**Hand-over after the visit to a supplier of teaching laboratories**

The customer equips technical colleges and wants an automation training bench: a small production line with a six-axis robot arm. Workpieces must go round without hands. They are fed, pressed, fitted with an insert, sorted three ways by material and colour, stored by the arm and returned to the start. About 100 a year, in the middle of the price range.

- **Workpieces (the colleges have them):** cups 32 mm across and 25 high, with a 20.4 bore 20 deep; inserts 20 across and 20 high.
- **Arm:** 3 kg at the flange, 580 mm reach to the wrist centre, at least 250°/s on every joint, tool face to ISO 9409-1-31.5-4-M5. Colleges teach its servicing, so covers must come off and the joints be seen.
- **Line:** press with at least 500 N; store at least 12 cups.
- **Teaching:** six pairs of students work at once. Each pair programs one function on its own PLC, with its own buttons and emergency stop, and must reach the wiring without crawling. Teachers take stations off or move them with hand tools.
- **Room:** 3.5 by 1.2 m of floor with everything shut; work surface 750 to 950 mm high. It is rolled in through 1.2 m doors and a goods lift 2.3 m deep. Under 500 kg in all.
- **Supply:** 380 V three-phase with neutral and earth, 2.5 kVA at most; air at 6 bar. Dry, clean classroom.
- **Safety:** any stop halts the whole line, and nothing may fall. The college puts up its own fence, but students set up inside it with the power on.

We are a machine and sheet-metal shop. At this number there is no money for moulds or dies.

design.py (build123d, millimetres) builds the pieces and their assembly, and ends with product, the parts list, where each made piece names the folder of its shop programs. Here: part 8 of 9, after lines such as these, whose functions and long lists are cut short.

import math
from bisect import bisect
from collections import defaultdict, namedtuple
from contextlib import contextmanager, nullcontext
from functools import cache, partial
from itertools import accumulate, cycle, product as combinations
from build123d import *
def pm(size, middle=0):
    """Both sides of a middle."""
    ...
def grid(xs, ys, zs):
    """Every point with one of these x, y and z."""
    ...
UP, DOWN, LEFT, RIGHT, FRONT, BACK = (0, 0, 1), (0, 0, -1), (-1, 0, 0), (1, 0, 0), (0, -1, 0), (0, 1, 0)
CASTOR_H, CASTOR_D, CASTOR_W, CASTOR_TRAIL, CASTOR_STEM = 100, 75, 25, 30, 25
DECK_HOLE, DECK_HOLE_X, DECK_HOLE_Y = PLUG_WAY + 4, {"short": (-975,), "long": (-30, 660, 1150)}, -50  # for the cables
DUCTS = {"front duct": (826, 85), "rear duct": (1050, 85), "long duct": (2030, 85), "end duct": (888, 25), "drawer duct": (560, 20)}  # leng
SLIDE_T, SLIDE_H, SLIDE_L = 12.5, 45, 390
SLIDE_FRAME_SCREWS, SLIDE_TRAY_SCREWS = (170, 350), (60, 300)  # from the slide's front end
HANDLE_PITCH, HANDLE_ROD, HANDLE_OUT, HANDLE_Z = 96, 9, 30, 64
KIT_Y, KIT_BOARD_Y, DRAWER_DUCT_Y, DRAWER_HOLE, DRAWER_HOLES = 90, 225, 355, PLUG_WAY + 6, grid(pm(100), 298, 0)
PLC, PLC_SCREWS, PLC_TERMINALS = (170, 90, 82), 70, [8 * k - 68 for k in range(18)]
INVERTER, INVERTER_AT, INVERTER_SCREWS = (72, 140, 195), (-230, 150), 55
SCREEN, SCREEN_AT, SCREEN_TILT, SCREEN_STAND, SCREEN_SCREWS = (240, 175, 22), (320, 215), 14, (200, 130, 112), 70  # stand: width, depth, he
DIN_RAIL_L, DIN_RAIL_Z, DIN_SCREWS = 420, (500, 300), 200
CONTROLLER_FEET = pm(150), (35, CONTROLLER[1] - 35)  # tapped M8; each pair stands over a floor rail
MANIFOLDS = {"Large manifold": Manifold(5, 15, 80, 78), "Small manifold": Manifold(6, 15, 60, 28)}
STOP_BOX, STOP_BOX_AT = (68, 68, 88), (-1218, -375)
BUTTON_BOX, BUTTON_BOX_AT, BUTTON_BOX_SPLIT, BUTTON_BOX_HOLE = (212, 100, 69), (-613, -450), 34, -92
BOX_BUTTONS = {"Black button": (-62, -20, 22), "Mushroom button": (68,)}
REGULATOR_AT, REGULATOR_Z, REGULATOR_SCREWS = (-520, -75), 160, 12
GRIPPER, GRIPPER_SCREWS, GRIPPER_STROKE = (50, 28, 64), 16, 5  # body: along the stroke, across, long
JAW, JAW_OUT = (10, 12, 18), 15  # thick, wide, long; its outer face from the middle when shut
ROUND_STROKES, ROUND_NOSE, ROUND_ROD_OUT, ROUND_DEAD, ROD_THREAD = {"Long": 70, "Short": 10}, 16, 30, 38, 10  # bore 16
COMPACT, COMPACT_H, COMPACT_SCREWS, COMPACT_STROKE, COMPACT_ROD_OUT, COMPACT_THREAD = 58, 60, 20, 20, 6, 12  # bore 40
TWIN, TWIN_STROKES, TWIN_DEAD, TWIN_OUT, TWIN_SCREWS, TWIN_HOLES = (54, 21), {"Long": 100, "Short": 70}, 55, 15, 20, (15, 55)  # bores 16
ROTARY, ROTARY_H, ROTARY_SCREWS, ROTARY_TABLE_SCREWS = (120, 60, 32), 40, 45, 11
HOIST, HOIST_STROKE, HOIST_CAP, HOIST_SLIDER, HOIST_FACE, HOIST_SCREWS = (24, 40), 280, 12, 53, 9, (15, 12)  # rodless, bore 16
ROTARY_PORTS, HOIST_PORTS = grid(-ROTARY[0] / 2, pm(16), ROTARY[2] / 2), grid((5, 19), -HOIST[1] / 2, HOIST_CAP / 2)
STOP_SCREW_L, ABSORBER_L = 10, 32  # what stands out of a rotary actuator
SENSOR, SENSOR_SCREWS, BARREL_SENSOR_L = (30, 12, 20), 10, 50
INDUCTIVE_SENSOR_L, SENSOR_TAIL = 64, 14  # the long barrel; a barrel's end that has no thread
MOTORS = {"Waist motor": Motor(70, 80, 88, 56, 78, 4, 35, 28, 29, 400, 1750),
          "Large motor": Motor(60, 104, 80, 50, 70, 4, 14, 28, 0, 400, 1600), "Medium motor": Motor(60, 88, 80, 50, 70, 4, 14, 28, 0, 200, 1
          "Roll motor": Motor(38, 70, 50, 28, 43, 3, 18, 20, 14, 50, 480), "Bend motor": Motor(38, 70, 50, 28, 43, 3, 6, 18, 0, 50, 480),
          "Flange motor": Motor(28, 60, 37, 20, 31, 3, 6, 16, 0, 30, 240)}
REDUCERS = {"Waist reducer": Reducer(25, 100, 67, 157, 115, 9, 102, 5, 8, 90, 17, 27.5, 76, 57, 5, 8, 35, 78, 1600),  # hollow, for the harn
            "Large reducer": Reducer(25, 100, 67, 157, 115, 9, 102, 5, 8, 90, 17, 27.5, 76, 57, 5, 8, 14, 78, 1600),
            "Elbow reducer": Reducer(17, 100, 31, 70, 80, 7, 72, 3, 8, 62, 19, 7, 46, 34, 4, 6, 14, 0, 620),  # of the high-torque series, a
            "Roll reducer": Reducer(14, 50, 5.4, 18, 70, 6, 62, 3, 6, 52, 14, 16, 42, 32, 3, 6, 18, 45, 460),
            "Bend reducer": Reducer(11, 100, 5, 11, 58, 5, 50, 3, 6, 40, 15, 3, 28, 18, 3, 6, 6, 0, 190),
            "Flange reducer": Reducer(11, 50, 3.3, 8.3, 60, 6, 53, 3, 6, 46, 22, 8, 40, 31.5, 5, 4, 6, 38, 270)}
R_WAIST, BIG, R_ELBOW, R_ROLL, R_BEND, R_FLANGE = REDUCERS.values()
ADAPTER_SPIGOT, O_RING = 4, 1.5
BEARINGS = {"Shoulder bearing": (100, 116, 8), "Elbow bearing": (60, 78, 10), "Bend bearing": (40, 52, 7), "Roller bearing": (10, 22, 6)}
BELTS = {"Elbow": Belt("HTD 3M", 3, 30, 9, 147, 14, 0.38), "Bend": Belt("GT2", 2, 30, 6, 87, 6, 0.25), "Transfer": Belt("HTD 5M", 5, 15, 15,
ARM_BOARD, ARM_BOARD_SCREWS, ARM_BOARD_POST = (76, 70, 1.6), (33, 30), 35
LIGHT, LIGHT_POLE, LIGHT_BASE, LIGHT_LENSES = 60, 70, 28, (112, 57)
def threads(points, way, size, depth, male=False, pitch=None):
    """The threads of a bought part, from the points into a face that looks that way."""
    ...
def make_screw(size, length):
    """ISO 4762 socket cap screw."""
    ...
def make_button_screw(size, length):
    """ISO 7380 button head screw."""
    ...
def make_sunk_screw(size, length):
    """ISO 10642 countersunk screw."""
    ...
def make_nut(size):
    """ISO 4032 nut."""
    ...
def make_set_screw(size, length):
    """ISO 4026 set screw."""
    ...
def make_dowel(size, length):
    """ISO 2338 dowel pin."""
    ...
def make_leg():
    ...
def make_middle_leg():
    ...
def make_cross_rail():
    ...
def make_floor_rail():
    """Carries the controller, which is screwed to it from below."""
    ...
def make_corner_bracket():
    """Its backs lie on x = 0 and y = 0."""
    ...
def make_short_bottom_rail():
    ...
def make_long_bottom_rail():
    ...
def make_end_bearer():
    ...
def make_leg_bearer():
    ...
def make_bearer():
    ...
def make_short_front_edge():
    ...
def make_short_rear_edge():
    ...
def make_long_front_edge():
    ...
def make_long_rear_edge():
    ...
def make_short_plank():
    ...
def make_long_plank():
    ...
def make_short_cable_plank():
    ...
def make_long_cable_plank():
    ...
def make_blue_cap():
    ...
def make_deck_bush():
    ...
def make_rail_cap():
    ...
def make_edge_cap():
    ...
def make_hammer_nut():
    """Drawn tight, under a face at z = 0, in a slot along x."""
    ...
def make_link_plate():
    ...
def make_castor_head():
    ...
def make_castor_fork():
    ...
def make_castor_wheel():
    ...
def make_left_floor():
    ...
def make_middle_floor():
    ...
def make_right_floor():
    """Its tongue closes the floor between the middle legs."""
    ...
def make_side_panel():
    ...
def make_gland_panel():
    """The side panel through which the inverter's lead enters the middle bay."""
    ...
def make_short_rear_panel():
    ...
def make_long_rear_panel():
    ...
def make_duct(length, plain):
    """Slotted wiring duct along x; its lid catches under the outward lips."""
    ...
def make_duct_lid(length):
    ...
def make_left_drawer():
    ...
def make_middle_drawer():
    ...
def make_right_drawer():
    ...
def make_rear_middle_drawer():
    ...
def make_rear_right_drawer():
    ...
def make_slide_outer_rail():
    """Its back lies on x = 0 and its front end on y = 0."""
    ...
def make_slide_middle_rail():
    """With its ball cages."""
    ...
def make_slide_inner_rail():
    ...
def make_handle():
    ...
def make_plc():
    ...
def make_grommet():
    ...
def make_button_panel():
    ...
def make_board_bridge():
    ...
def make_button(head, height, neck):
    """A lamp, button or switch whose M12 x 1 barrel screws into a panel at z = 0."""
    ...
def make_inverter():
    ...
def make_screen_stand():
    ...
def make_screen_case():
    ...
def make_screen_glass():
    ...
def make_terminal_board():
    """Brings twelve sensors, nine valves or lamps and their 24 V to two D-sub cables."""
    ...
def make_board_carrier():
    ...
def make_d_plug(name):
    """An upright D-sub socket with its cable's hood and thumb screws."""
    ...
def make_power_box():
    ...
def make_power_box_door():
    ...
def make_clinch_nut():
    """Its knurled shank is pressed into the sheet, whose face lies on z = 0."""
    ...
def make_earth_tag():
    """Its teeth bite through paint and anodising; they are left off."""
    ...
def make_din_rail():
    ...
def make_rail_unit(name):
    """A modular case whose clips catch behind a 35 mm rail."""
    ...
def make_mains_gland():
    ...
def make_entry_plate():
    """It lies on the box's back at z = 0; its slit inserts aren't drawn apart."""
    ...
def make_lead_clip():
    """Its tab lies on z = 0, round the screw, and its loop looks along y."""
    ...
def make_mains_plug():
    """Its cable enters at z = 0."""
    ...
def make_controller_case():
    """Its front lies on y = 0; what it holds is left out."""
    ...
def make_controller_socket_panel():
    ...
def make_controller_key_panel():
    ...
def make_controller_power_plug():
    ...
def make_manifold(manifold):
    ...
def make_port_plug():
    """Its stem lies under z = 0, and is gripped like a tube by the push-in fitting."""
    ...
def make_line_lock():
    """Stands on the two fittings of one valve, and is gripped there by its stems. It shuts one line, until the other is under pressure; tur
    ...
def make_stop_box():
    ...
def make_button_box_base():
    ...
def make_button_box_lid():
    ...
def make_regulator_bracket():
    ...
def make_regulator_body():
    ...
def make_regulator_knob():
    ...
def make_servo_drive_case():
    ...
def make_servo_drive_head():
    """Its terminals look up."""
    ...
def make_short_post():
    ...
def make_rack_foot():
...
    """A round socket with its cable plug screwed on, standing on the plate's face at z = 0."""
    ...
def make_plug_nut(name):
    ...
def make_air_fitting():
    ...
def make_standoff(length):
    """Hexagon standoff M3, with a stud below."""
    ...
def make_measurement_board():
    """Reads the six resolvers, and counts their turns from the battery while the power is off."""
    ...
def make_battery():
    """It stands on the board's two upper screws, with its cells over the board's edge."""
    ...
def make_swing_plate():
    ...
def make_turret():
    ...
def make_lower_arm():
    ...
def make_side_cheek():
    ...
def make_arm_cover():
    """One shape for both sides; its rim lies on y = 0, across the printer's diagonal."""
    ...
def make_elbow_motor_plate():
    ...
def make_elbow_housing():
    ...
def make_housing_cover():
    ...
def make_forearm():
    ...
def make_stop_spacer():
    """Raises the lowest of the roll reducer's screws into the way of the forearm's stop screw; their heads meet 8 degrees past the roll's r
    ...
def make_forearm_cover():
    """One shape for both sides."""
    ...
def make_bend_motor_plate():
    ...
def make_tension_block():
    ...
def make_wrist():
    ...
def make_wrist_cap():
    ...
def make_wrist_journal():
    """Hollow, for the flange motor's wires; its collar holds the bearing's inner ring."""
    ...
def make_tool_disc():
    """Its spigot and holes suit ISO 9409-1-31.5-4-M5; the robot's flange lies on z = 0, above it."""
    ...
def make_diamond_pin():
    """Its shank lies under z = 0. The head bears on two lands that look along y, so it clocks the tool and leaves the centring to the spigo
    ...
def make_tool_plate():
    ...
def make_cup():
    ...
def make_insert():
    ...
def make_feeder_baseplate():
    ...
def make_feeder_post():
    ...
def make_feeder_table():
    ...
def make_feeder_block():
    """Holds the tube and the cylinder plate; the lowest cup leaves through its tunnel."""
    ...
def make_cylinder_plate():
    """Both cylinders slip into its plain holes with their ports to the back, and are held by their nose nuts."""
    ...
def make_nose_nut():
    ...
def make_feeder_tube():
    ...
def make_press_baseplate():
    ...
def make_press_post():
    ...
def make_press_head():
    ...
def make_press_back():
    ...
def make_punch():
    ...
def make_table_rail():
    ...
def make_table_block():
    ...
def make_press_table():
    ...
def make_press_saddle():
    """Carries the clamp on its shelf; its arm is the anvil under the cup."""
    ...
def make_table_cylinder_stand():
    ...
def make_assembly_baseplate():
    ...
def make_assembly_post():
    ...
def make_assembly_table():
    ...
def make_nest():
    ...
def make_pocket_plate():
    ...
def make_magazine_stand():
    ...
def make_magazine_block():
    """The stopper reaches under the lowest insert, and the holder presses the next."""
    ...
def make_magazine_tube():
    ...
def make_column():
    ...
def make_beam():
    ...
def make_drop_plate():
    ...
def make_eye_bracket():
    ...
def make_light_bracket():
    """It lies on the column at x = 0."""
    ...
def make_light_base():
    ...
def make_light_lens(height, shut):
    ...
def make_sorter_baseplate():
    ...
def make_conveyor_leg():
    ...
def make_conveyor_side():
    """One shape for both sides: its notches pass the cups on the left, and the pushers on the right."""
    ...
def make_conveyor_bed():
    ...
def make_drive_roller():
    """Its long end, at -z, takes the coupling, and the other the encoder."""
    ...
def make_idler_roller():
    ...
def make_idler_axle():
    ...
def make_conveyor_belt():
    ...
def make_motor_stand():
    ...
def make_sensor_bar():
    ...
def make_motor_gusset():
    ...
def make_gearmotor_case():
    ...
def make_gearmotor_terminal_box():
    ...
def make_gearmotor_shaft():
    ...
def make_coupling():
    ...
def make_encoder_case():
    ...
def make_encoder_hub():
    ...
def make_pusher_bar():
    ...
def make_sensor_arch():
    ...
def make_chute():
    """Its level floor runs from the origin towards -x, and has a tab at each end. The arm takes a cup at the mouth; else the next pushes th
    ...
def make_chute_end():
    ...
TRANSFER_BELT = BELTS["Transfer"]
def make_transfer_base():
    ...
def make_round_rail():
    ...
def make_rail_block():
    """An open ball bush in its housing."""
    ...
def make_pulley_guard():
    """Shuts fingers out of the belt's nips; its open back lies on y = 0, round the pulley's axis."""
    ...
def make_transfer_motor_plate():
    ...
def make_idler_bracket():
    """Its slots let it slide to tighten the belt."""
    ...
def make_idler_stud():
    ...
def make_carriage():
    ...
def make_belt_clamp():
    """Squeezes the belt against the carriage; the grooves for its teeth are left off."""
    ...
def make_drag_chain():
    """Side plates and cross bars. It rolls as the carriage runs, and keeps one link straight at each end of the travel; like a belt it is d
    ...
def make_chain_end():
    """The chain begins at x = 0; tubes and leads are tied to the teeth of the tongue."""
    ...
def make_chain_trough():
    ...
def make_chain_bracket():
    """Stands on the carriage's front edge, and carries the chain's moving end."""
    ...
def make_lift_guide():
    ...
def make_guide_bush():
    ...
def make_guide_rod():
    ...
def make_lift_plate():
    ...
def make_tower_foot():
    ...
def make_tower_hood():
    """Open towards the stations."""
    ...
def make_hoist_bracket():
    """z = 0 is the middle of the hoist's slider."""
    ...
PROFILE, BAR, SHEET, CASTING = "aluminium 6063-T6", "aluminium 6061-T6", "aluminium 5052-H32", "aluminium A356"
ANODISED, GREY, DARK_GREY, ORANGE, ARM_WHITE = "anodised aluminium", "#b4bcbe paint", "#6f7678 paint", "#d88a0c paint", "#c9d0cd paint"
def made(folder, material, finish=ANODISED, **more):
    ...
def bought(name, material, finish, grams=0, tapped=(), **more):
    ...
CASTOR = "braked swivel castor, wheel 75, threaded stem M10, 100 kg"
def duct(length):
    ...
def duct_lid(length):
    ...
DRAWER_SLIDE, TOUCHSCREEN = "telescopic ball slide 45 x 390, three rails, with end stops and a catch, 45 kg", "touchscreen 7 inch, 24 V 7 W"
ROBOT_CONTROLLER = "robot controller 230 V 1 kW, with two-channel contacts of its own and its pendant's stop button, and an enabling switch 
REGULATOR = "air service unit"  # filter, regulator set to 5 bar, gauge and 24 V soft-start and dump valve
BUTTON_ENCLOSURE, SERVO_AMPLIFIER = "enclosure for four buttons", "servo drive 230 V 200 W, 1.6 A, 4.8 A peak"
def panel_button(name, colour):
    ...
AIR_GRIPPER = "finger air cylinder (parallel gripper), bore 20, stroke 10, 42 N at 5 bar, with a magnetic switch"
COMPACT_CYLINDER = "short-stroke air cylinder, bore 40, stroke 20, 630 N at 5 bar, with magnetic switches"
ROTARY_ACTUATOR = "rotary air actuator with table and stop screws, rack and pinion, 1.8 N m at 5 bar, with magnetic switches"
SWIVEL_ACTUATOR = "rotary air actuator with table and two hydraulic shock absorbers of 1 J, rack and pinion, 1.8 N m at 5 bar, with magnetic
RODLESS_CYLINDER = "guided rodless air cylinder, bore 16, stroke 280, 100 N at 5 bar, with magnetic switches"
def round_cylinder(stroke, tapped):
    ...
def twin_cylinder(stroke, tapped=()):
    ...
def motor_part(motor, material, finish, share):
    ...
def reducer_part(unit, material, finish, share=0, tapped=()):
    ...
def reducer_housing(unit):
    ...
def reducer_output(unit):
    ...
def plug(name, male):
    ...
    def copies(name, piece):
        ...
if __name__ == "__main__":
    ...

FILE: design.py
    assembly = Compound(children=[
        *copies("Leg", make_leg()),  # Leg
        *copies("Middle leg", make_middle_leg()),  # Middle leg
        *copies("Cross rail", make_cross_rail()),  # Cross rail
        *copies("Floor rail", make_floor_rail()),  # Floor rail
        *copies("Short bottom rail", make_short_bottom_rail()),  # Short bottom rail
        *copies("Long bottom rail", make_long_bottom_rail()),  # Long bottom rail
        *copies("End bearer", make_end_bearer()),  # End bearer
        *copies("Leg bearer", make_leg_bearer()),  # Leg bearer
        *copies("Bearer", make_bearer()),  # Bearer
        *copies("Short front edge", make_short_front_edge()),  # Short front edge
        *copies("Short rear edge", make_short_rear_edge()),  # Short rear edge
        *copies("Long front edge", make_long_front_edge()),  # Long front edge
        *copies("Long rear edge", make_long_rear_edge()),  # Long rear edge
        *copies("Short plank", make_short_plank()),  # Short plank
        *copies("Long plank", make_long_plank()),  # Long plank
        *copies("Short cable plank", make_short_cable_plank()),  # Short cable plank
        *copies("Long cable plank", make_long_cable_plank()),  # Long cable plank
        *copies("Blue cap", make_blue_cap()),  # Blue cap
        *copies("Deck bush", make_deck_bush()),  # Deck bush
        *copies("Rail cap", make_rail_cap()),  # Rail cap
        *copies("Edge cap", make_edge_cap()),  # Edge cap
        *copies("Hammer nut", make_hammer_nut()),  # Hammer nut
        *copies("Corner bracket", make_corner_bracket()),  # Corner bracket
        *copies("Link plate", make_link_plate()),  # Link plate
        *copies("Castor head", make_castor_head()),  # Castor head
        *copies("Castor fork", make_castor_fork()),  # Castor fork
        *copies("Castor wheel", make_castor_wheel()),  # Castor wheel
        *copies("Left floor", make_left_floor()),  # Left floor
        *copies("Middle floor", make_middle_floor()),  # Middle floor
        *copies("Right floor", make_right_floor()),  # Right floor
        *copies("Side panel", make_side_panel()),  # Side panel
        *copies("Gland panel", make_gland_panel()),  # Gland panel
        *copies("Short rear panel", make_short_rear_panel()),  # Short rear panel
        *copies("Long rear panel", make_long_rear_panel()),  # Long rear panel
        *copies("Front duct", make_duct(*DUCTS["front duct"])),  # Front duct
        *copies("Front duct lid", make_duct_lid(DUCTS["front duct"][0])),  # Front duct lid
        *copies("Rear duct", make_duct(*DUCTS["rear duct"])),  # Rear duct
        *copies("Rear duct lid", make_duct_lid(DUCTS["rear duct"][0])),  # Rear duct lid
        *copies("Long duct", make_duct(*DUCTS["long duct"])),  # Long duct
        *copies("Long duct lid", make_duct_lid(DUCTS["long duct"][0])),  # Long duct lid
        *copies("End duct", make_duct(*DUCTS["end duct"])),  # End duct
        *copies("End duct lid", make_duct_lid(DUCTS["end duct"][0])),  # End duct lid
        *copies("Left drawer", make_left_drawer()),  # Left drawer
        *copies("Middle drawer", make_middle_drawer()),  # Middle drawer
        *copies("Right drawer", make_right_drawer()),  # Right drawer
        *copies("Rear middle drawer", make_rear_middle_drawer()),  # Rear middle drawer
        *copies("Rear right drawer", make_rear_right_drawer()),  # Rear right drawer
        *copies("Slide outer rail", make_slide_outer_rail()),  # Slide outer rail
        *copies("Slide middle rail", make_slide_middle_rail()),  # Slide middle rail
        *copies("Slide inner rail", make_slide_inner_rail()),  # Slide inner rail
        *copies("Handle", make_handle()),  # Handle
        *copies("Drawer duct", make_duct(*DUCTS["drawer duct"])),  # Drawer duct
        *copies("Drawer duct lid", make_duct_lid(DUCTS["drawer duct"][0])),  # Drawer duct lid
        *copies("PLC", make_plc()),  # PLC
        *copies("Grommet", make_grommet()),  # Grommet
        *copies("Button panel", make_button_panel()),  # Button panel
        *copies("Board bridge", make_board_bridge()),  # Board bridge
        *copies("Yellow lamp", make_button(17, 12, 19)),  # Yellow lamp
        *copies("Green lamp", make_button(17, 12, 19)),  # Green lamp
        *copies("Red lamp", make_button(17, 12, 19)),  # Red lamp
        *copies("Start button", make_button(15, 13, 19)),  # Start button
        *copies("Stop button", make_button(15, 13, 19)),  # Stop button
        *copies("Selector", make_button(12, 18, 19)),  # Selector
        *copies("Emergency stop", make_button(24, 18, 16)),  # Emergency stop
        *copies("Black button", make_button(32, 10, 34)),  # Black button
        *copies("Mushroom button", make_button(42, 28, 28)),  # Mushroom button
        *copies("Inverter", make_inverter()),  # Inverter
        *copies("Screen stand", make_screen_stand()),  # Screen stand
        *copies("Screen case", make_screen_case()),  # Screen case
        *copies("Screen glass", make_screen_glass()),  # Screen glass
        *copies("Terminal board", make_terminal_board()),  # Terminal board
        *copies("Board carrier", make_board_carrier()),  # Board carrier
        *copies("Input plug", make_d_plug("Input plug")),  # Input plug
        *copies("Output plug", make_d_plug("Output plug")),  # Output plug
        *copies("Power box", make_power_box()),  # Power box
        *copies("Power box door", make_power_box_door()),  # Power box door
        *copies("Clinch nut", make_clinch_nut()),  # Clinch nut
        *copies("Earth tag", make_earth_tag()),  # Earth tag
        *copies("DIN rail", make_din_rail()),  # DIN rail
        *copies("Leakage breaker", make_rail_unit("Leakage breaker")),  # Leakage breaker
        *copies("Branch breakers", make_rail_unit("Branch breakers")),  # Branch breakers
        *copies("Contactor", make_rail_unit("Contactor")),  # Contactor
        *copies("Safety relay", make_rail_unit("Safety relay")),  # Safety relay
        *copies("Power supply", make_rail_unit("Power supply")),  # Power supply
        *copies("Mains gland", make_mains_gland()),  # Mains gland
        *copies("Gland nut", make_plug_nut("Signal plug")),  # Gland nut
        *copies("Entry plate", make_entry_plate()),  # Entry plate
        *copies("Lead clip", make_lead_clip()),  # Lead clip
        *copies("Mains plug", make_mains_plug()),  # Mains plug
        *copies("Controller case", make_controller_case()),  # Controller case
        *copies("Controller socket panel", make_controller_socket_panel()),  # Controller socket panel
        *copies("Controller key panel", make_controller_key_panel()),  # Controller key panel
        *copies("Controller power plug", make_controller_power_plug()),  # Controller power plug

        *copies("Large manifold", make_manifold(MANIFOLDS["Large manifold"])),  # Large manifold
        *copies("Small manifold", make_manifold(MANIFOLDS["Small manifold"])),  # Small manifold
        *copies("Port plug", make_port_plug()),  # Port plug
        *copies("Line lock", make_line_lock()),  # Line lock
        *copies("Stop box", make_stop_box()),  # Stop box
        *copies("Button box base", make_button_box_base()),  # Button box base
        *copies("Button box lid", make_button_box_lid()),  # Button box lid
        *copies("Regulator bracket", make_regulator_bracket()),  # Regulator bracket
        *copies("Regulator body", make_regulator_body()),  # Regulator body
        *copies("Regulator knob", make_regulator_knob()),  # Regulator knob
        *copies("Servo drive case", make_servo_drive_case()),  # Servo drive case
        *copies("Servo drive head", make_servo_drive_head()),  # Servo drive head
        *copies("Short post", make_short_post()),  # Short post
        *copies("Rack foot", make_rack_foot()),  # Rack foot
        *copies("Rack shelf", make_rack_shelf()),  # Rack shelf
        *copies("Bin", make_bin()),  # Bin
        *copies("Gripper body", make_gripper_body()),  # Gripper body
        *copies("Gripper jaw", make_gripper_jaw()),  # Gripper jaw
        *copies("Finger", make_finger()),  # Finger
        *copies("Clamp finger", make_clamp_finger()),  # Clamp finger
        *copies("Long finger", make_long_finger()),  # Long finger
        *copies("Insert finger", make_insert_finger()),  # Insert finger
        *copies("Gripper adapter", make_gripper_adapter()),  # Gripper adapter
        *copies("Long round cylinder", make_round_barrel(ROUND_STROKES["Long"])),  # Long round cylinder
        *copies("Long round rod", make_round_rod(ROUND_STROKES["Long"])),  # Long round rod
        *copies("Long twin cylinder", make_twin_body(TWIN_STROKES["Long"])),  # Long twin cylinder
        *copies("Long twin rods", make_twin_rods(TWIN_STROKES["Long"])),  # Long twin rods
        *copies("Short round cylinder", make_round_barrel(ROUND_STROKES["Short"])),  # Short round cylinder
        *copies("Short round rod", make_round_rod(ROUND_STROKES["Short"])),  # Short round rod
        *copies("Short twin cylinder", make_twin_body(TWIN_STROKES["Short"])),  # Short twin cylinder
        *copies("Short twin rods", make_twin_rods(TWIN_STROKES["Short"])),  # Short twin rods
        *copies("Pusher", make_pusher()),  # Pusher
        *copies("Compact cylinder", make_compact_cylinder()),  # Compact cylinder
        *copies("Compact rod", make_compact_rod()),  # Compact rod
        *copies("Rotary actuator", make_rotary_actuator(STOP_SCREW_L)),  # Rotary actuator
        *copies("Rotary table", make_rotary_table()),  # Rotary table
        *copies("Swivel actuator", make_rotary_actuator(ABSORBER_L)),  # Swivel actuator
        *copies("Swivel table", make_rotary_table()),  # Swivel table
        *copies("Hoist cylinder", make_hoist_cylinder()),  # Hoist cylinder
        *copies("Hoist slider", make_hoist_slider()),  # Hoist slider
        *copies("Lock valve", make_lock_valve()),  # Lock valve
        *copies("Block sensor", make_block_sensor()),  # Block sensor
        *copies("Limit sensor", make_limit_sensor()),  # Limit sensor
        *copies("Barrel sensor", make_barrel_sensor(BARREL_SENSOR_L)),  # Barrel sensor
        *copies("Inductive sensor", make_barrel_sensor(INDUCTIVE_SENSOR_L)),  # Inductive sensor
        *copies("Large adapter", make_large_adapter()),  # Large adapter
        *copies("Roll adapter", make_roll_adapter()),  # Roll adapter
        *copies("Flange adapter", make_flange_adapter()),  # Flange adapter
        *copies("Waist adapter", make_waist_adapter()),  # Waist adapter
        *copies("Waist motor stator", make_motor_stator(MOTORS["Waist motor"])),  # Waist motor stator
        *copies("Waist motor rotor", make_motor_rotor(MOTORS["Waist motor"])),  # Waist motor rotor
        *copies("Waist motor brake", make_motor_brake(MOTORS["Waist motor"])),  # Waist motor brake
        *copies("Waist motor resolver", make_motor_resolver(MOTORS["Waist motor"])),  # Waist motor resolver
        *copies("Waist reducer housing", make_reducer_housing(REDUCERS["Waist reducer"])),  # Waist reducer housing
        *copies("Waist reducer rollers", make_reducer_rollers(REDUCERS["Waist reducer"])),  # Waist reducer rollers
        *copies("Waist reducer seal", make_reducer_seal(REDUCERS["Waist reducer"])),  # Waist reducer seal
        *copies("Waist reducer output", make_reducer_output(REDUCERS["Waist reducer"])),  # Waist reducer output
        *copies("Waist wave generator", make_wave_generator(REDUCERS["Waist reducer"])),  # Waist wave generator
        *copies("Waist O-ring", make_o_ring(REDUCERS["Waist reducer"])),  # Waist O-ring
        *copies("Large motor stator", make_motor_stator(MOTORS["Large motor"])),  # Large motor stator
        *copies("Large motor rotor", make_motor_rotor(MOTORS["Large motor"])),  # Large motor rotor
        *copies("Large motor brake", make_motor_brake(MOTORS["Large motor"])),  # Large motor brake
        *copies("Large motor resolver", make_motor_resolver(MOTORS["Large motor"])),  # Large motor resolver
        *copies("Large reducer housing", make_reducer_housing(REDUCERS["Large reducer"])),  # Large reducer housing
        *copies("Large reducer rollers", make_reducer_rollers(REDUCERS["Large reducer"])),  # Large reducer rollers
        *copies("Large reducer seal", make_reducer_seal(REDUCERS["Large reducer"])),  # Large reducer seal
        *copies("Large reducer output", make_reducer_output(REDUCERS["Large reducer"])),  # Large reducer output
        *copies("Large wave generator", make_wave_generator(REDUCERS["Large reducer"])),  # Large wave generator
        *copies("Large O-ring", make_o_ring(REDUCERS["Large reducer"])),  # Large O-ring
        *copies("Medium motor stator", make_motor_stator(MOTORS["Medium motor"])),  # Medium motor stator
        *copies("Medium motor rotor", make_motor_rotor(MOTORS["Medium motor"])),  # Medium motor rotor
        *copies("Medium motor brake", make_motor_brake(MOTORS["Medium motor"])),  # Medium motor brake
        *copies("Medium motor resolver", make_motor_resolver(MOTORS["Medium motor"])),  # Medium motor resolver
        *copies("Elbow reducer housing", make_reducer_housing(REDUCERS["Elbow reducer"])),  # Elbow reducer housing
        *copies("Elbow reducer rollers", make_reducer_rollers(REDUCERS["Elbow reducer"])),  # Elbow reducer rollers
        *copies("Elbow reducer seal", make_reducer_seal(REDUCERS["Elbow reducer"])),  # Elbow reducer seal
        *copies("Elbow reducer output", make_reducer_output(REDUCERS["Elbow reducer"])),  # Elbow reducer output
        *copies("Elbow wave generator", make_wave_generator(REDUCERS["Elbow reducer"])),  # Elbow wave generator
        *copies("Roll motor stator", make_motor_stator(MOTORS["Roll motor"])),  # Roll motor stator
        *copies("Roll motor rotor", make_motor_rotor(MOTORS["Roll motor"])),  # Roll motor rotor
        *copies("Roll motor brake", make_motor_brake(MOTORS["Roll motor"])),  # Roll motor brake
        *copies("Roll motor resolver", make_motor_resolver(MOTORS["Roll motor"])),  # Roll motor resolver
        *copies("Roll reducer housing", make_reducer_housing(REDUCERS["Roll reducer"])),  # Roll reducer housing
        *copies("Roll reducer rollers", make_reducer_rollers(REDUCERS["Roll reducer"])),  # Roll reducer rollers
        *copies("Roll reducer seal", make_reducer_seal(REDUCERS["Roll reducer"])),  # Roll reducer seal
        *copies("Roll reducer output", make_reducer_output(REDUCERS["Roll reducer"])),  # Roll reducer output
        *copies("Roll wave generator", make_wave_generator(REDUCERS["Roll reducer"])),  # Roll wave generator
        *copies("Roll O-ring", make_o_ring(REDUCERS["Roll reducer"])),  # Roll O-ring
        *copies("Cable sleeve", make_cable_sleeve()),  # Cable sleeve
        *copies("Sleeve hub", make_sleeve_hub()),  # Sleeve hub
        *copies("Sleeve seal", make_sleeve_seal(R_ROLL)),  # Sleeve seal
        *copies("Sleeve bush", make_sleeve_bush(R_ROLL, MOTORS["Roll motor"])),  # Sleeve bush
        *copies("Waist sleeve", make_waist_sleeve()),  # Waist sleeve
        *copies("Waist sleeve hub", make_waist_sleeve_hub()),  # Waist sleeve hub
        *copies("Waist sleeve seal", make_sleeve_seal(R_WAIST)),  # Waist sleeve seal
        *copies("Waist sleeve bush", make_sleeve_bush(R_WAIST, MOTORS["Waist motor"])),  # Waist sleeve bush
        *copies("Bend motor stator", make_motor_stator(MOTORS["Bend motor"])),  # Bend motor stator
        *copies("Bend motor rotor", make_motor_rotor(MOTORS["Bend motor"])),  # Bend motor rotor
        *copies("Bend motor brake", make_motor_brake(MOTORS["Bend motor"])),  # Bend motor brake
        *copies("Bend motor resolver", make_motor_resolver(MOTORS["Bend motor"])),  # Bend motor resolver
        *copies("Bend reducer housing", make_reducer_housing(REDUCERS["Bend reducer"])),  # Bend reducer housing
        *copies("Bend reducer rollers", make_reducer_rollers(REDUCERS["Bend reducer"])),  # Bend reducer rollers
        *copies("Bend reducer seal", make_reducer_seal(REDUCERS["Bend reducer"])),  # Bend reducer seal
        *copies("Bend reducer output", make_reducer_output(REDUCERS["Bend reducer"])),  # Bend reducer output
        *copies("Bend wave generator", make_wave_generator(REDUCERS["Bend reducer"])),  # Bend wave generator
        *copies("Flange motor stator", make_motor_stator(MOTORS["Flange motor"])),  # Flange motor stator
        *copies("Flange motor rotor", make_motor_rotor(MOTORS["Flange motor"])),  # Flange motor rotor
        *copies("Flange motor brake", make_motor_brake(MOTORS["Flange motor"])),  # Flange motor brake
        *copies("Flange motor resolver", make_motor_resolver(MOTORS["Flange motor"])),  # Flange motor resolver
        *copies("Flange reducer housing", make_reducer_housing(REDUCERS["Flange reducer"])),  # Flange reducer housing
        *copies("Flange reducer rollers", make_reducer_rollers(REDUCERS["Flange reducer"])),  # Flange reducer rollers
        *copies("Flange reducer seal", make_reducer_seal(REDUCERS["Flange reducer"])),  # Flange reducer seal
        *copies("Flange reducer output", make_reducer_output(REDUCERS["Flange reducer"])),  # Flange reducer output
        *copies("Flange wave generator", make_wave_generator(REDUCERS["Flange reducer"])),  # Flange wave generator
        *copies("Flange O-ring", make_o_ring(REDUCERS["Flange reducer"])),  # Flange O-ring
        *copies("Shoulder bearing outer ring", make_bearing_ring(BEARINGS["Shoulder bearing"], True)),  # Shoulder bearing outer ring
        *copies("Shoulder bearing inner ring", make_bearing_ring(BEARINGS["Shoulder bearing"], False)),  # Shoulder bearing inner ring
        *copies("Elbow bearing outer ring", make_bearing_ring(BEARINGS["Elbow bearing"], True)),  # Elbow bearing outer ring
        *copies("Elbow bearing inner ring", make_bearing_ring(BEARINGS["Elbow bearing"], False)),  # Elbow bearing inner ring
        *copies("Bend bearing outer ring", make_bearing_ring(BEARINGS["Bend bearing"], True)),  # Bend bearing outer ring
        *copies("Bend bearing inner ring", make_bearing_ring(BEARINGS["Bend bearing"], False)),  # Bend bearing inner ring
        *copies("Roller bearing outer ring", make_bearing_ring(BEARINGS["Roller bearing"], True)),  # Roller bearing outer ring
        *copies("Roller bearing inner ring", make_bearing_ring(BEARINGS["Roller bearing"], False)),  # Roller bearing inner ring
        *copies("Elbow pulley", make_pulley(BELTS["Elbow"])),  # Elbow pulley
        *copies("Elbow belt", make_belt(BELTS["Elbow"])),  # Elbow belt
        *copies("Bend pulley", make_pulley(BELTS["Bend"])),  # Bend pulley
        *copies("Bend belt", make_belt(BELTS["Bend"])),  # Bend belt
        *copies("Transfer pulley", make_hub_pulley(TRANSFER_BELT)),  # Transfer pulley
        *copies("Transfer belt", make_belt(BELTS["Transfer"])),  # Transfer belt
        *copies("Pedestal foot", make_pedestal_foot()),  # Pedestal foot
        *copies("Pedestal column", make_pedestal_column()),  # Pedestal column
        *copies("Pedestal top", make_pedestal_top()),  # Pedestal top
        *copies("Base", make_base()),  # Base
        *copies("Stop buffer", make_stop_buffer()),  # Stop buffer
        *copies("Harness clamp", make_harness_clamp()),  # Harness clamp
        *copies("Connector plate", make_connector_plate()),  # Connector plate
        *copies("Power plug", make_plug("Power plug")),  # Power plug
        *copies("Power plug nut", make_plug_nut("Power plug")),  # Power plug nut
        *copies("Signal plug", make_plug("Signal plug")),  # Signal plug
        *copies("Signal plug nut", make_plug_nut("Signal plug")),  # Signal plug nut
        *copies("User plug", make_plug("User plug")),  # User plug
        *copies("User plug nut", make_plug_nut("User plug")),  # User plug nut
        *copies("Air fitting", make_air_fitting()),  # Air fitting
        *copies("Board post", make_standoff(ARM_BOARD_POST)),  # Board post
        *copies("Measurement board", make_measurement_board()),  # Measurement board
        *copies("Battery", make_battery()),  # Battery
        *copies("Swing plate", make_swing_plate()),  # Swing plate
        *copies("Turret", make_turret()),  # Turret
        *copies("Lower arm", make_lower_arm()),  # Lower arm
        *copies("Side cheek", make_side_cheek()),  # Side cheek
        *copies("Arm cover", make_arm_cover()),  # Arm cover
        *copies("Elbow motor plate", make_elbow_motor_plate()),  # Elbow motor plate
        *copies("Elbow housing", make_elbow_housing()),  # Elbow housing
        *copies("Housing cover", make_housing_cover()),  # Housing cover
        *copies("Forearm", make_forearm()),  # Forearm
        *copies("Stop spacer", make_stop_spacer()),  # Stop spacer
        *copies("Forearm cover", make_forearm_cover()),  # Forearm cover
        *copies("Bend motor plate", make_bend_motor_plate()),  # Bend motor plate
        *copies("Tension block", make_tension_block()),  # Tension block
        *copies("Wrist", make_wrist()),  # Wrist
        *copies("Wrist cap", make_wrist_cap()),  # Wrist cap
        *copies("Wrist journal", make_wrist_journal()),  # Wrist journal
        *copies("Tool disc", make_tool_disc()),  # Tool disc
        *copies("Tool plate", make_tool_plate()),  # Tool plate
        *copies("White cup", make_cup()),  # White cup
        *copies("Black cup", make_cup()),  # Black cup
        *copies("Insert", make_insert()),  # Insert
        *copies("Feeder baseplate", make_feeder_baseplate()),  # Feeder baseplate
        *copies("Feeder post", make_feeder_post()),  # Feeder post
        *copies("Feeder table", make_feeder_table()),  # Feeder table
        *copies("Feeder block", make_feeder_block()),  # Feeder block
        *copies("Cylinder plate", make_cylinder_plate()),  # Cylinder plate
        *copies("Nose nut", make_nose_nut()),  # Nose nut
        *copies("Feeder tube", make_feeder_tube()),  # Feeder tube
        *copies("Press baseplate", make_press_baseplate()),  # Press baseplate
        *copies("Press post", make_press_post()),  # Press post
        *copies("Press head", make_press_head()),  # Press head
        *copies("Press back", make_press_back()),  # Press back
        *copies("Punch", make_punch()),  # Punch
        *copies("Table rail", make_table_rail()),  # Table rail
        *copies("Table block", make_table_block()),  # Table block
        *copies("Press table", make_press_table()),  # Press table
        *copies("Press saddle", make_press_saddle()),  # Press saddle
        *copies("Table cylinder stand", make_table_cylinder_stand()),  # Table cylinder stand
        *copies("Assembly baseplate", make_assembly_baseplate()),  # Assembly baseplate
        *copies("Assembly post", make_assembly_post()),  # Assembly post
        *copies("Assembly table", make_assembly_table()),  # Assembly table
        *copies("Nest", make_nest()),  # Nest
        *copies("Pocket plate", make_pocket_plate()),  # Pocket plate
        *copies("Magazine stand", make_magazine_stand()),  # Magazine stand
        *copies("Magazine block", make_magazine_block()),  # Magazine block
        *copies("Magazine tube", make_magazine_tube()),  # Magazine tube
        *copies("Column", make_column()),  # Column
        *copies("Beam", make_beam()),  # Beam
        *copies("Drop plate", make_drop_plate()),  # Drop plate
        *copies("Eye bracket", make_eye_bracket()),  # Eye bracket
        *copies("Light bracket", make_light_bracket()),  # Light bracket
        *copies("Light base", make_light_base()),  # Light base
        *copies("Light green lens", make_light_lens(LIGHT_LENSES[0], False)),  # Light green lens
        *copies("Light top lens", make_light_lens(LIGHT_LENSES[1], True)),  # Light top lens
        *copies("Sorter baseplate", make_sorter_baseplate()),  # Sorter baseplate
        *copies("Conveyor leg", make_conveyor_leg()),  # Conveyor leg
        *copies("Conveyor side", make_conveyor_side()),  # Conveyor side
        *copies("Conveyor bed", make_conveyor_bed()),  # Conveyor bed
        *copies("Drive roller", make_drive_roller()),  # Drive roller
        *copies("Idler roller", make_idler_roller()),  # Idler roller
        *copies("Idler axle", make_idler_axle()),  # Idler axle
        *copies("Conveyor belt", make_conveyor_belt()),  # Conveyor belt
        *copies("Motor stand", make_motor_stand()),  # Motor stand
        *copies("Sensor bar", make_sensor_bar()),  # Sensor bar
        *copies("Motor gusset", make_motor_gusset()),  # Motor gusset
        *copies("Gearmotor case", make_gearmotor_case()),  # Gearmotor case
        *copies("Gearmotor terminal box", make_gearmotor_terminal_box()),  # Gearmotor terminal box
        *copies("Gearmotor shaft", make_gearmotor_shaft()),  # Gearmotor shaft
        *copies("Coupling", make_coupling()),  # Coupling
        *copies("Encoder case", make_encoder_case()),  # Encoder case
        *copies("Encoder hub", make_encoder_hub()),  # Encoder hub
        *copies("Pusher bar", make_pusher_bar()),  # Pusher bar
        *copies("Sensor arch", make_sensor_arch()),  # Sensor arch
        *copies("Chute", make_chute()),  # Chute
        *copies("Chute end", make_chute_end()),  # Chute end
        *copies("Transfer base", make_transfer_base()),  # Transfer base
        *copies("Round rail", make_round_rail()),  # Round rail
        *copies("Rail block", make_rail_block()),  # Rail block
        *copies("Pulley guard", make_pulley_guard()),  # Pulley guard
        *copies("Transfer motor plate", make_transfer_motor_plate()),  # Transfer motor plate
        *copies("Idler bracket", make_idler_bracket()),  # Idler bracket
        *copies("Idler stud", make_idler_stud()),  # Idler stud
        *copies("Idler pulley", make_pulley(TRANSFER_BELT, False)),  # Idler pulley
        *copies("Carriage", make_carriage()),  # Carriage
        *copies("Belt clamp", make_belt_clamp()),  # Belt clamp
        *copies("Drag chain", make_drag_chain()),  # Drag chain
        *copies("Chain end", make_chain_end()),  # Chain end
        *copies("Chain trough", make_chain_trough()),  # Chain trough
        *copies("Chain bracket", make_chain_bracket()),  # Chain bracket
        *copies("Lift guide", make_lift_guide()),  # Lift guide
        *copies("Guide bush", make_guide_bush()),  # Guide bush
        *copies("Guide rod", make_guide_rod()),  # Guide rod
        *copies("Lift plate", make_lift_plate()),  # Lift plate
        *copies("Tower foot", make_tower_foot()),  # Tower foot
        *copies("Tower hood", make_tower_hood()),  # Tower hood
        *copies("Hoist bracket", make_hoist_bracket()),  # Hoist bracket
        *copies("Screw M3x6", make_screw(3, 6)),  # Screw M3x6
        *copies("Screw M3x8", make_screw(3, 8)),  # Screw M3x8
        *copies("Screw M3x10", make_screw(3, 10)),  # Screw M3x10
        *copies("Screw M3x12", make_screw(3, 12)),  # Screw M3x12
        *copies("Screw M3x18", make_screw(3, 18)),  # Screw M3x18
        *copies("Screw M3x20", make_screw(3, 20)),  # Screw M3x20
        *copies("Screw M3x25", make_screw(3, 25)),  # Screw M3x25
        *copies("Screw M4x10", make_screw(4, 10)),  # Screw M4x10
        *copies("Screw M4x12", make_screw(4, 12)),  # Screw M4x12
        *copies("Screw M4x14", make_screw(4, 14)),  # Screw M4x14
        *copies("Screw M4x18", make_screw(4, 18)),  # Screw M4x18
        *copies("Screw M4x30", make_screw(4, 30)),  # Screw M4x30
        *copies("Screw M4x35", make_screw(4, 35)),  # Screw M4x35
        *copies("Screw M4x40", make_screw(4, 40)),  # Screw M4x40
        *copies("Screw M5x10", make_screw(5, 10)),  # Screw M5x10
        *copies("Screw M5x12", make_screw(5, 12)),  # Screw M5x12
        *copies("Screw M5x16", make_screw(5, 16)),  # Screw M5x16
        *copies("Screw M5x20", make_screw(5, 20)),  # Screw M5x20
        *copies("Screw M5x30", make_screw(5, 30)),  # Screw M5x30
        *copies("Screw M5x40", make_screw(5, 40)),  # Screw M5x40
        *copies("Screw M5x55", make_screw(5, 55)),  # Screw M5x55
        *copies("Screw M5x70", make_screw(5, 70)),  # Screw M5x70
        *copies("Screw M6x16", make_screw(6, 16)),  # Screw M6x16
        *copies("Screw M6x60", make_screw(6, 60)),  # Screw M6x60
        *copies("Screw M8x20", make_screw(8, 20)),  # Screw M8x20
        *copies("Screw M8x50", make_screw(8, 50)),  # Screw M8x50
        *copies("Screw M10x16", make_screw(10, 16)),  # Screw M10x16
        *copies("Screw M10x25", make_screw(10, 25)),  # Screw M10x25
        *copies("Button screw M3x6", make_button_screw(3, 6)),  # Button screw M3x6
        *copies("Button screw M3x8", make_button_screw(3, 8)),  # Button screw M3x8
        *copies("Button screw M4x6", make_button_screw(4, 6)),  # Button screw M4x6
        *copies("Button screw M4x8", make_button_screw(4, 8)),  # Button screw M4x8
        *copies("Button screw M5x8", make_button_screw(5, 8)),  # Button screw M5x8
        *copies("Button screw M5x10", make_button_screw(5, 10)),  # Button screw M5x10
        *copies("Button screw M5x20", make_button_screw(5, 20)),  # Button screw M5x20
        *copies("Sunk screw M4x16", make_sunk_screw(4, 16)),  # Sunk screw M4x16
        *copies("Sunk screw M4x12", make_sunk_screw(4, 12)),  # Sunk screw M4x12
        *copies("Sunk screw M5x14", make_sunk_screw(5, 14)),  # Sunk screw M5x14
        *copies("Sunk screw M5x16", make_sunk_screw(5, 16)),  # Sunk screw M5x16
        *copies("Sunk screw M5x20", make_sunk_screw(5, 20)),  # Sunk screw M5x20
        *copies("Sunk screw M5x22", make_sunk_screw(5, 22)),  # Sunk screw M5x22
        *copies("Sunk screw M5x25", make_sunk_screw(5, 25)),  # Sunk screw M5x25
        *copies("Sunk screw M5x30", make_sunk_screw(5, 30)),  # Sunk screw M5x30
        *copies("Sunk screw M6x20", make_sunk_screw(6, 20)),  # Sunk screw M6x20
        *copies("Sunk screw M8x25", make_sunk_screw(8, 25)),  # Sunk screw M8x25
        *copies("Set screw M3x5", make_set_screw(3, 5)),  # Set screw M3x5
        *copies("Set screw M4x6", make_set_screw(4, 6)),  # Set screw M4x6
        *copies("Set screw M4x8", make_set_screw(4, 8)),  # Set screw M4x8
        *copies("Set screw M4x10", make_set_screw(4, 10)),  # Set screw M4x10
        *copies("Dowel 5x10", make_dowel(5, 10)),  # Dowel 5x10
        *copies("Dowel 6x12", make_dowel(6, 12)),  # Dowel 6x12
        *copies("Diamond pin", make_diamond_pin()),  # Diamond pin
        *copies("Nut M5", make_nut(5)),  # Nut M5
    ])

    product = {
        "name": "Circulating production-line trainer with a six-axis arm",
        "yearly": 100,
        "pieces": {
            "Leg": made("leg", PROFILE),
            "Middle leg": made("middle_leg", PROFILE),
            "Cross rail": made("cross_rail", PROFILE),
            "Floor rail": made("floor_rail", PROFILE),
            "Short bottom rail": made("short_bottom_rail", PROFILE),
            "Long bottom rail": made("long_bottom_rail", PROFILE),
            "End bearer": made("end_bearer", PROFILE),
            "Leg bearer": made("leg_bearer", PROFILE),
            "Bearer": made("bearer", PROFILE),
            "Short front edge": made("short_front_edge", PROFILE),
            "Short rear edge": made("short_rear_edge", PROFILE),
            "Long front edge": made("long_front_edge", PROFILE),
            "Long rear edge": made("long_rear_edge", PROFILE),
            "Short plank": made("short_plank", PROFILE),
            "Long plank": made("long_plank", PROFILE),
            "Short cable plank": made("short_cable_plank", PROFILE),
            "Long cable plank": made("long_cable_plank", PROFILE),
            "Blue cap": bought("cover cap for a 14 mm counterbore", "HDPE", "#2f7fd0 plastic", 1),
            "Deck bush": bought(f"barbed cable bush for a {DECK_HOLE} mm hole", "PA6", "black plastic", 7),
            "Rail cap": bought("end cap for profile 50 x 50", "PA6", "black plastic", 9),
            "Edge cap": bought("end cap for profile 20 x 50", "PA6", "black plastic", 4),
            "Hammer nut": bought("quarter-turn T-nut M5 for slot 8", "mild steel", "zinc steel", 3.6, threads([(0, 0, -0.6)], UP, 5, 5.8)),
            "Corner bracket": bought("corner bracket 35 x 35 x 20 for slot 8 profile", "aluminium", "aluminium", 16),
            "Link plate": made("link_plate", BAR),
            "Castor head": bought(CASTOR, "zinc steel", "zinc steel", 63, threads([(0, 0, 0)], DOWN, 10, CASTOR_STEM, True)),
            "Castor fork": bought(CASTOR, "zinc steel", "zinc steel", 156),
            "Castor wheel": bought(CASTOR, "rubber", "black rubber", 101),
            "Left floor": made("left_floor", "steel DC01", DARK_GREY),
            "Middle floor": made("middle_floor", "steel DC01", DARK_GREY),
            "Right floor": made("right_floor", "steel DC01", DARK_GREY),
            "Side panel": made("side_panel", "steel DC01", DARK_GREY),
            "Gland panel": made("gland_panel", "steel DC01", DARK_GREY),
            "Short rear panel": made("short_rear_panel", "steel DC01", DARK_GREY),
            "Long rear panel": made("long_rear_panel", "steel DC01", DARK_GREY),
            "Front duct": duct(DUCTS["front duct"][0]),
            "Front duct lid": duct_lid(DUCTS["front duct"][0]),
            "Rear duct": duct(DUCTS["rear duct"][0]),
            "Rear duct lid": duct_lid(DUCTS["rear duct"][0]),
            "Long duct": duct(DUCTS["long duct"][0]),
            "Long duct lid": duct_lid(DUCTS["long duct"][0]),
            "End duct": duct(DUCTS["end duct"][0]),
            "End duct lid": duct_lid(DUCTS["end duct"][0]),
            "Left drawer": made("left_drawer", "steel DC01", GREY),
            "Middle drawer": made("middle_drawer", "steel DC01", GREY),
            "Right drawer": made("right_drawer", "steel DC01", GREY),
            "Rear middle drawer": made("rear_middle_drawer", "steel DC01", GREY),
            "Rear right drawer": made("rear_right_drawer", "steel DC01", GREY),
            "Slide outer rail": bought(DRAWER_SLIDE, "zinc steel", "zinc steel", 220),
            "Slide middle rail": bought(DRAWER_SLIDE, "zinc steel", "zinc steel", 240),
            "Slide inner rail": bought(DRAWER_SLIDE, "zinc steel", "zinc steel", 200, threads(grid(SLIDE_T, SLIDE_TRAY_SCREWS, 0), RIGHT, 4, 3)),
            "Handle": bought("bow handle 96, M4", "zinc", "chrome", 55, threads(grid(pm(HANDLE_PITCH / 2), 0, 0), BACK, 4, 10)),
            "Drawer duct": duct(DUCTS["drawer duct"][0]),
            "Drawer duct lid": duct_lid(DUCTS["drawer duct"][0]),
            "PLC": bought("PLC 24 V 10 W, 24 inputs, 16 outputs, fieldbus port", "ABS", "#2c3136 plastic", 650, threads(grid(pm(PLC_SCREWS), 0, 0), DOWN, 4, 8)),
            "Grommet": bought(f"open grommet for a {DRAWER_HOLE} mm hole in 1.5 mm sheet", "rubber", "black rubber", 6),
            "Button panel": made("button_panel", SHEET, GREY),
            "Board bridge": made("board_bridge", SHEET, GREY),
            "Yellow lamp": panel_button("LED pilot lamp 24 V 0.5 W, yellow", "#e8c030"),
            "Green lamp": panel_button("LED pilot lamp 24 V 0.5 W, green", "#3c9a4a"),
            "Red lamp": panel_button("LED pilot lamp 24 V 0.5 W, red", "#b02828"),
            "Start button": panel_button("push button 24 V 1 A, normally open", "#2f7d3c"),
            "Stop button": panel_button("push button 24 V 1 A, normally closed", "#a02424"),
            "Selector": panel_button("selector switch 24 V 1 A, two positions", "#1c1c1c"),
            "Emergency stop": panel_button("latching emergency stop 24 V 1 A, two channels", "#b42424"),
            "Black button": panel_button("large push button 24 V 1 A", "#1c1c1c"),
            "Mushroom button": panel_button("large latching emergency stop 24 V 1 A, two channels", "#b42424"),
            "Inverter": bought("frequency inverter 380 V 0.75 kW, with keypad", "ABS", "#33383b plastic", 1100, threads(grid(0, pm(INVERTER_SCREWS), 0), DOWN, 4, 8)),
            "Screen stand": made("screen_stand", SHEET, "#303436 paint"),
            "Screen case": bought(TOUCHSCREEN, "ABS", "#aab0b3 plastic", 650, threads(grid(pm(SCREEN_SCREWS), 0, 0), DOWN, 4, 8)),
            "Screen glass": bought(TOUCHSCREEN, "glass", "#c3d2ee plastic"),
            "Terminal board": made("terminal_board", "FR4", "green"),
            "Board carrier": bought("clip-in carrier for a 70 mm board, with end feet", "PVC", "#a9c4ae plastic", 75),
            "Input plug": bought("D-sub 25 board socket with hooded cable plug", "ABS", "#a8aca8 plastic", 38),
            "Output plug": bought("D-sub 15 board socket with hooded cable plug", "ABS", "#a8aca8 plastic", 28),
            "Power box": made("power_box", "steel DC01", GREY),
            "Power box door": made("power_box_door", "steel DC01", GREY),
            "Clinch nut": bought("self-clinching nut M3 for 1.5 mm sheet", "zinc steel", "zinc steel", 0.4, threads([(0, 0, 1.7)], UP, 3, 3.1)),
            "Earth tag": bought("toothed ring terminal M5, 2.5 mm2", "brass", "nickel", 1),
            "DIN rail": bought(f"top hat rail EN 60715 35 x 7.5, cut to {DIN_RAIL_L}", "zinc steel", "zinc steel"),
            "Leakage breaker": bought("leakage breaker 380 V 32 A, 30 mA, four poles, rail clip", "PA6", "white plastic", 420),
            "Branch breakers": bought("row of circuit breakers 380 V: 16 A three poles, 10 A, three of 5 A, rail clip", "PA6", "white plastic", 760),
            "Contactor": bought("four-pole contactor 380 V 18 A, with a mirror contact, coil 24 V, rail clip", "PA6", "grey plastic", 340),
            "Safety relay": bought("safety relay 24 V, two channels, four safety contacts and a signal contact, rail clip", "PA6", "yellow plastic", 190),
            "Power supply": bought("power supply 230 V to 24 V 6 A, rail clip", "aluminium", "aluminium", 780),
            "Mains gland": bought("cable gland M20 with strain relief", "PA6", "black plastic", 0, threads([(0, 0, 0)], UP, 20, 9, True, 1.5)),
            "Gland nut": plug("Signal plug", False),
            "Entry plate": bought("split cable entry plate for a 112 x 36 cut-out, with sealing inserts and strain relief, IP54", "PA6", "black plastic", 110),
            "Lead clip": bought("P-clip for a 7 mm cable, M5", "PA6", "black plastic", 1),
            "Mains plug": bought("mains plug IEC 60309, 380 V 16 A, five poles", "PA6", "red plastic", 170),
            "Controller case": bought(ROBOT_CONTROLLER, "steel", "#a9afad paint", 26000, threads(grid(*CONTROLLER_FEET, 0), DOWN, 8, 17)),
            "Controller socket panel": bought(ROBOT_CONTROLLER, "steel", "#25292b paint"),
            "Controller key panel": bought(ROBOT_CONTROLLER, "ABS", "#3b4144 plastic"),
            "Controller power plug": bought(ROBOT_CONTROLLER, "aluminium", "#d5d8d8 paint", 250),
            "Large manifold": bought("manifold with five 5/2 solenoid valves 24 V 2.5 W, throttles and silencers", "aluminium", "black plastic", 780),
            "Small manifold": bought("manifold with six small 5/2 solenoid valves 24 V 1 W, throttles and silencers", "aluminium", "black plastic", 330),
            "Port plug": bought("blanking plug for a 4 mm push-in fitting", "PA6", "black plastic", 0.4),
            "Line lock": bought("add-on lock for one manifold valve: pilot-operated check valve in one 4 mm line, opened by the other, with a hand vent", "aluminium", "black plastic", 14),
            "Stop box": bought("enclosure for one button", "ABS", "#c9ccd2 plastic", 0, threads([(0, 0, STOP_BOX[2])], UP, 12, 4)),

            "Button box base": bought(BUTTON_ENCLOSURE, "ABS", "black plastic"),
            "Button box lid": bought(BUTTON_ENCLOSURE, "ABS", "#c9ccd2 plastic", 0, threads(grid(sum(BOX_BUTTONS.values(), ()), 0, BUTTON_BOX[2]), UP, 12, 4)),
            "Regulator bracket": made("regulator_bracket", "mild steel S235", GREY),
            "Regulator body": bought(REGULATOR, "aluminium", "#b9bcb8 paint", 260, threads(grid(pm(REGULATOR_SCREWS), 20, 0), BACK, 4, 8)),
            "Regulator knob": bought(REGULATOR, "PA6", "black plastic"),
            "Servo drive case": bought(SERVO_AMPLIFIER, "ABS", "#aeb8bd plastic", 600),
            "Servo drive head": bought(SERVO_AMPLIFIER, "ABS", "black plastic", 320),
            "Short post": made("short_post", PROFILE),
            "Rack foot": made("rack_foot", BAR),
            "Rack shelf": made("rack_shelf", BAR),
            "Bin": bought("storage bin 260 x 180 x 118", "PP", "#8e7a5c plastic"),
            "Gripper body": bought(AIR_GRIPPER, "aluminium", ANODISED, 190, threads(grid(pm(GRIPPER_SCREWS), 0, 0), DOWN, 4, 10)),
            "Gripper jaw": bought(AIR_GRIPPER, "stainless steel", "bright steel", 20, threads(jaw_screws(JAW_OUT), RIGHT, 3, JAW[0])),
            "Finger": made("finger", BAR),
            "Clamp finger": made("clamp_finger", BAR),
            "Long finger": made("long_finger", BAR),
            "Insert finger": made("insert_finger", BAR),
            "Gripper adapter": made("gripper_adapter", BAR),
            "Long round cylinder": round_cylinder(ROUND_STROKES["Long"], threads([(0, 0, 0)], DOWN, 16, ROUND_NOSE, True)),
            "Long round rod": round_cylinder(ROUND_STROKES["Long"], threads([(0, 0, ROUND_ROD_OUT)], UP, 6, ROD_THREAD + 2, True)),
            "Long twin cylinder": twin_cylinder(TWIN_STROKES["Long"]),
            "Long twin rods": twin_cylinder(TWIN_STROKES["Long"], threads(grid(pm(TWIN_SCREWS), 0, TWIN_OUT), UP, 4, 10)),
            "Short round cylinder": round_cylinder(ROUND_STROKES["Short"], threads([(0, 0, 0)], DOWN, 16, ROUND_NOSE, True)),
            "Short round rod": round_cylinder(ROUND_STROKES["Short"], threads([(0, 0, ROUND_ROD_OUT)], UP, 6, ROD_THREAD + 2, True)),
            "Short twin cylinder": twin_cylinder(TWIN_STROKES["Short"]),
            "Short twin rods": twin_cylinder(TWIN_STROKES["Short"], threads(grid(pm(TWIN_SCREWS), 0, TWIN_OUT), UP, 4, 10)),
            "Pusher": made("pusher", "acetal (POM)", "white plastic"),
            "Compact cylinder": bought(COMPACT_CYLINDER, "aluminium", ANODISED, 300, threads(compact_screws(0), UP, 5, 12) + threads(compact_screws(-COMPACT_H), DOWN, 5, 12)),
            "Compact rod": bought(COMPACT_CYLINDER, "steel", "chrome", 130, threads([(0, 0, COMPACT_ROD_OUT)], DOWN, 8, COMPACT_THREAD, True)),
            "Rotary actuator": bought(ROTARY_ACTUATOR, "aluminium", ANODISED, 620),
            "Rotary table": bought(ROTARY_ACTUATOR, "steel", "bright steel", 200, threads(rotary_table_screws(ROTARY_H), UP, 5, 7.5)),
            "Swivel actuator": bought(SWIVEL_ACTUATOR, "aluminium", ANODISED, 660),
            "Swivel table": bought(SWIVEL_ACTUATOR, "steel", "bright steel", 200, threads(rotary_table_screws(ROTARY_H), UP, 5, 7.5)),
            "Hoist cylinder": bought(RODLESS_CYLINDER, "aluminium", ANODISED, 620, threads(hoist_foot_screws(0, 0, 0), DOWN, 5, 11) + threads(HOIST_PORTS, FRONT, 5, 4.5)),
            "Hoist slider": bought(RODLESS_CYLINDER, "aluminium", "black anodised aluminium", 130, threads(hoist_slider_screws(-HOIST_FACE, 0, 0), LEFT, 4, 8)),
            "Lock valve": bought("double pilot-operated check valve with hand vents, two banjo bolts M5, for 4 mm tube", "aluminium", "black plastic", 30, threads(HOIST_PORTS, FRONT, 5, 4, True)),
            "Block sensor": bought("photoelectric sensor 24 V 20 mA", "ABS", "black plastic", 12),
            "Limit sensor": bought("photoelectric sensor 24 V 20 mA, top view, settable range", "ABS", "black plastic", 12),
            "Barrel sensor": bought("barrel sensor M12, 24 V 15 mA", "brass", "blackened steel", 22, threads([(0, 0, 0)], UP, 12, BARREL_SENSOR_L - SENSOR_TAIL, True)),
            "Inductive sensor": bought("inductive sensor M12, long barrel, 24 V 15 mA, factor 1, range 4 mm", "brass", "blackened steel", 28, threads([(0, 0, 0)], UP, 12, INDUCTIVE_SENSOR_L - SENSOR_TAIL, True)),
            "Large adapter": made("large_adapter", BAR),
            "Roll adapter": made("roll_adapter", BAR),
            "Flange adapter": made("flange_adapter", BAR),
            "Waist adapter": made("waist_adapter", BAR),
            "Waist motor stator": motor_part(MOTORS["Waist motor"], "aluminium", "black paint", 0.5),
            "Waist motor rotor": motor_part(MOTORS["Waist motor"], "steel", "bright steel", 0.2),
            "Waist motor brake": motor_part(MOTORS["Waist motor"], "steel", "zinc steel", 0.2),
            "Waist motor resolver": motor_part(MOTORS["Waist motor"], "steel", "#26384f plastic", 0.1),
            "Waist reducer housing": reducer_housing(REDUCERS["Waist reducer"]),
            "Waist reducer rollers": reducer_part(REDUCERS["Waist reducer"], "bearing steel", "ground steel"),
            "Waist reducer seal": reducer_part(REDUCERS["Waist reducer"], "rubber NBR", "black rubber"),
            "Waist reducer output": reducer_output(REDUCERS["Waist reducer"]),
            "Waist wave generator": reducer_part(REDUCERS["Waist reducer"], "alloy steel", "bright steel"),
            "Waist O-ring": {"bought": f"ORING {spline_bore(REDUCERS['Waist reducer'])}x{O_RING}"},
            "Large motor stator": motor_part(MOTORS["Large motor"], "aluminium", "black paint", 0.5),
            "Large motor rotor": motor_part(MOTORS["Large motor"], "steel", "bright steel", 0.2),
            "Large motor brake": motor_part(MOTORS["Large motor"], "steel", "zinc steel", 0.2),
            "Large motor resolver": motor_part(MOTORS["Large motor"], "steel", "#26384f plastic", 0.1),
            "Large reducer housing": reducer_housing(REDUCERS["Large reducer"]),
            "Large reducer rollers": reducer_part(REDUCERS["Large reducer"], "bearing steel", "ground steel"),
            "Large reducer seal": reducer_part(REDUCERS["Large reducer"], "rubber NBR", "black rubber"),
            "Large reducer output": reducer_output(REDUCERS["Large reducer"]),
            "Large wave generator": reducer_part(REDUCERS["Large reducer"], "alloy steel", "bright steel"),
            "Large O-ring": {"bought": f"ORING {spline_bore(REDUCERS['Large reducer'])}x{O_RING}"},
            "Medium motor stator": motor_part(MOTORS["Medium motor"], "aluminium", "black paint", 0.5),
            "Medium motor rotor": motor_part(MOTORS["Medium motor"], "steel", "bright steel", 0.2),
            "Medium motor brake": motor_part(MOTORS["Medium motor"], "steel", "zinc steel", 0.2),
            "Medium motor resolver": motor_part(MOTORS["Medium motor"], "steel", "#26384f plastic", 0.1),
            "Elbow reducer housing": reducer_housing(REDUCERS["Elbow reducer"]),
            "Elbow reducer rollers": reducer_part(REDUCERS["Elbow reducer"], "bearing steel", "ground steel"),
            "Elbow reducer seal": reducer_part(REDUCERS["Elbow reducer"], "rubber NBR", "black rubber"),
            "Elbow reducer output": reducer_output(REDUCERS["Elbow reducer"]),
            "Elbow wave generator": reducer_part(REDUCERS["Elbow reducer"], "alloy steel", "bright steel"),
            "Roll motor stator": motor_part(MOTORS["Roll motor"], "aluminium", "black paint", 0.5),
            "Roll motor rotor": motor_part(MOTORS["Roll motor"], "steel", "bright steel", 0.2),
            "Roll motor brake": motor_part(MOTORS["Roll motor"], "steel", "zinc steel", 0.2),
            "Roll motor resolver": motor_part(MOTORS["Roll motor"], "steel", "#26384f plastic", 0.1),
            "Roll reducer housing": reducer_housing(REDUCERS["Roll reducer"]),
            "Roll reducer rollers": reducer_part(REDUCERS["Roll reducer"], "bearing steel", "ground steel"),
            "Roll reducer seal": reducer_part(REDUCERS["Roll reducer"], "rubber NBR", "black rubber"),
            "Roll reducer output": reducer_output(REDUCERS["Roll reducer"]),
            "Roll wave generator": reducer_part(REDUCERS["Roll reducer"], "alloy steel", "bright steel"),
            "Roll O-ring": {"bought": f"ORING {spline_bore(REDUCERS['Roll reducer'])}x{O_RING}"},
            "Cable sleeve": made("cable_sleeve", PROFILE, "aluminium"),
            "Sleeve hub": made("sleeve_hub", BAR),
            "Sleeve seal": bought("V-ring seal for a 13 mm shaft, long body", "rubber NBR", "black rubber", 1),
            "Sleeve bush": bought("flanged plain bush 13 x 15 x 5", "acetal (POM)", "black plastic", 1),
            "Waist sleeve": made("waist_sleeve", PROFILE, "aluminium"),
            "Waist sleeve hub": made("waist_sleeve_hub", BAR),
            "Waist sleeve seal": bought("V-ring seal for a 27 mm shaft, long body", "rubber NBR", "black rubber", 4),
            "Waist sleeve bush": bought("flanged plain bush 27 x 30 x 5", "acetal (POM)", "black plastic", 2),
            "Bend motor stator": motor_part(MOTORS["Bend motor"], "aluminium", "black paint", 0.5),
            "Bend motor rotor": motor_part(MOTORS["Bend motor"], "steel", "bright steel", 0.2),
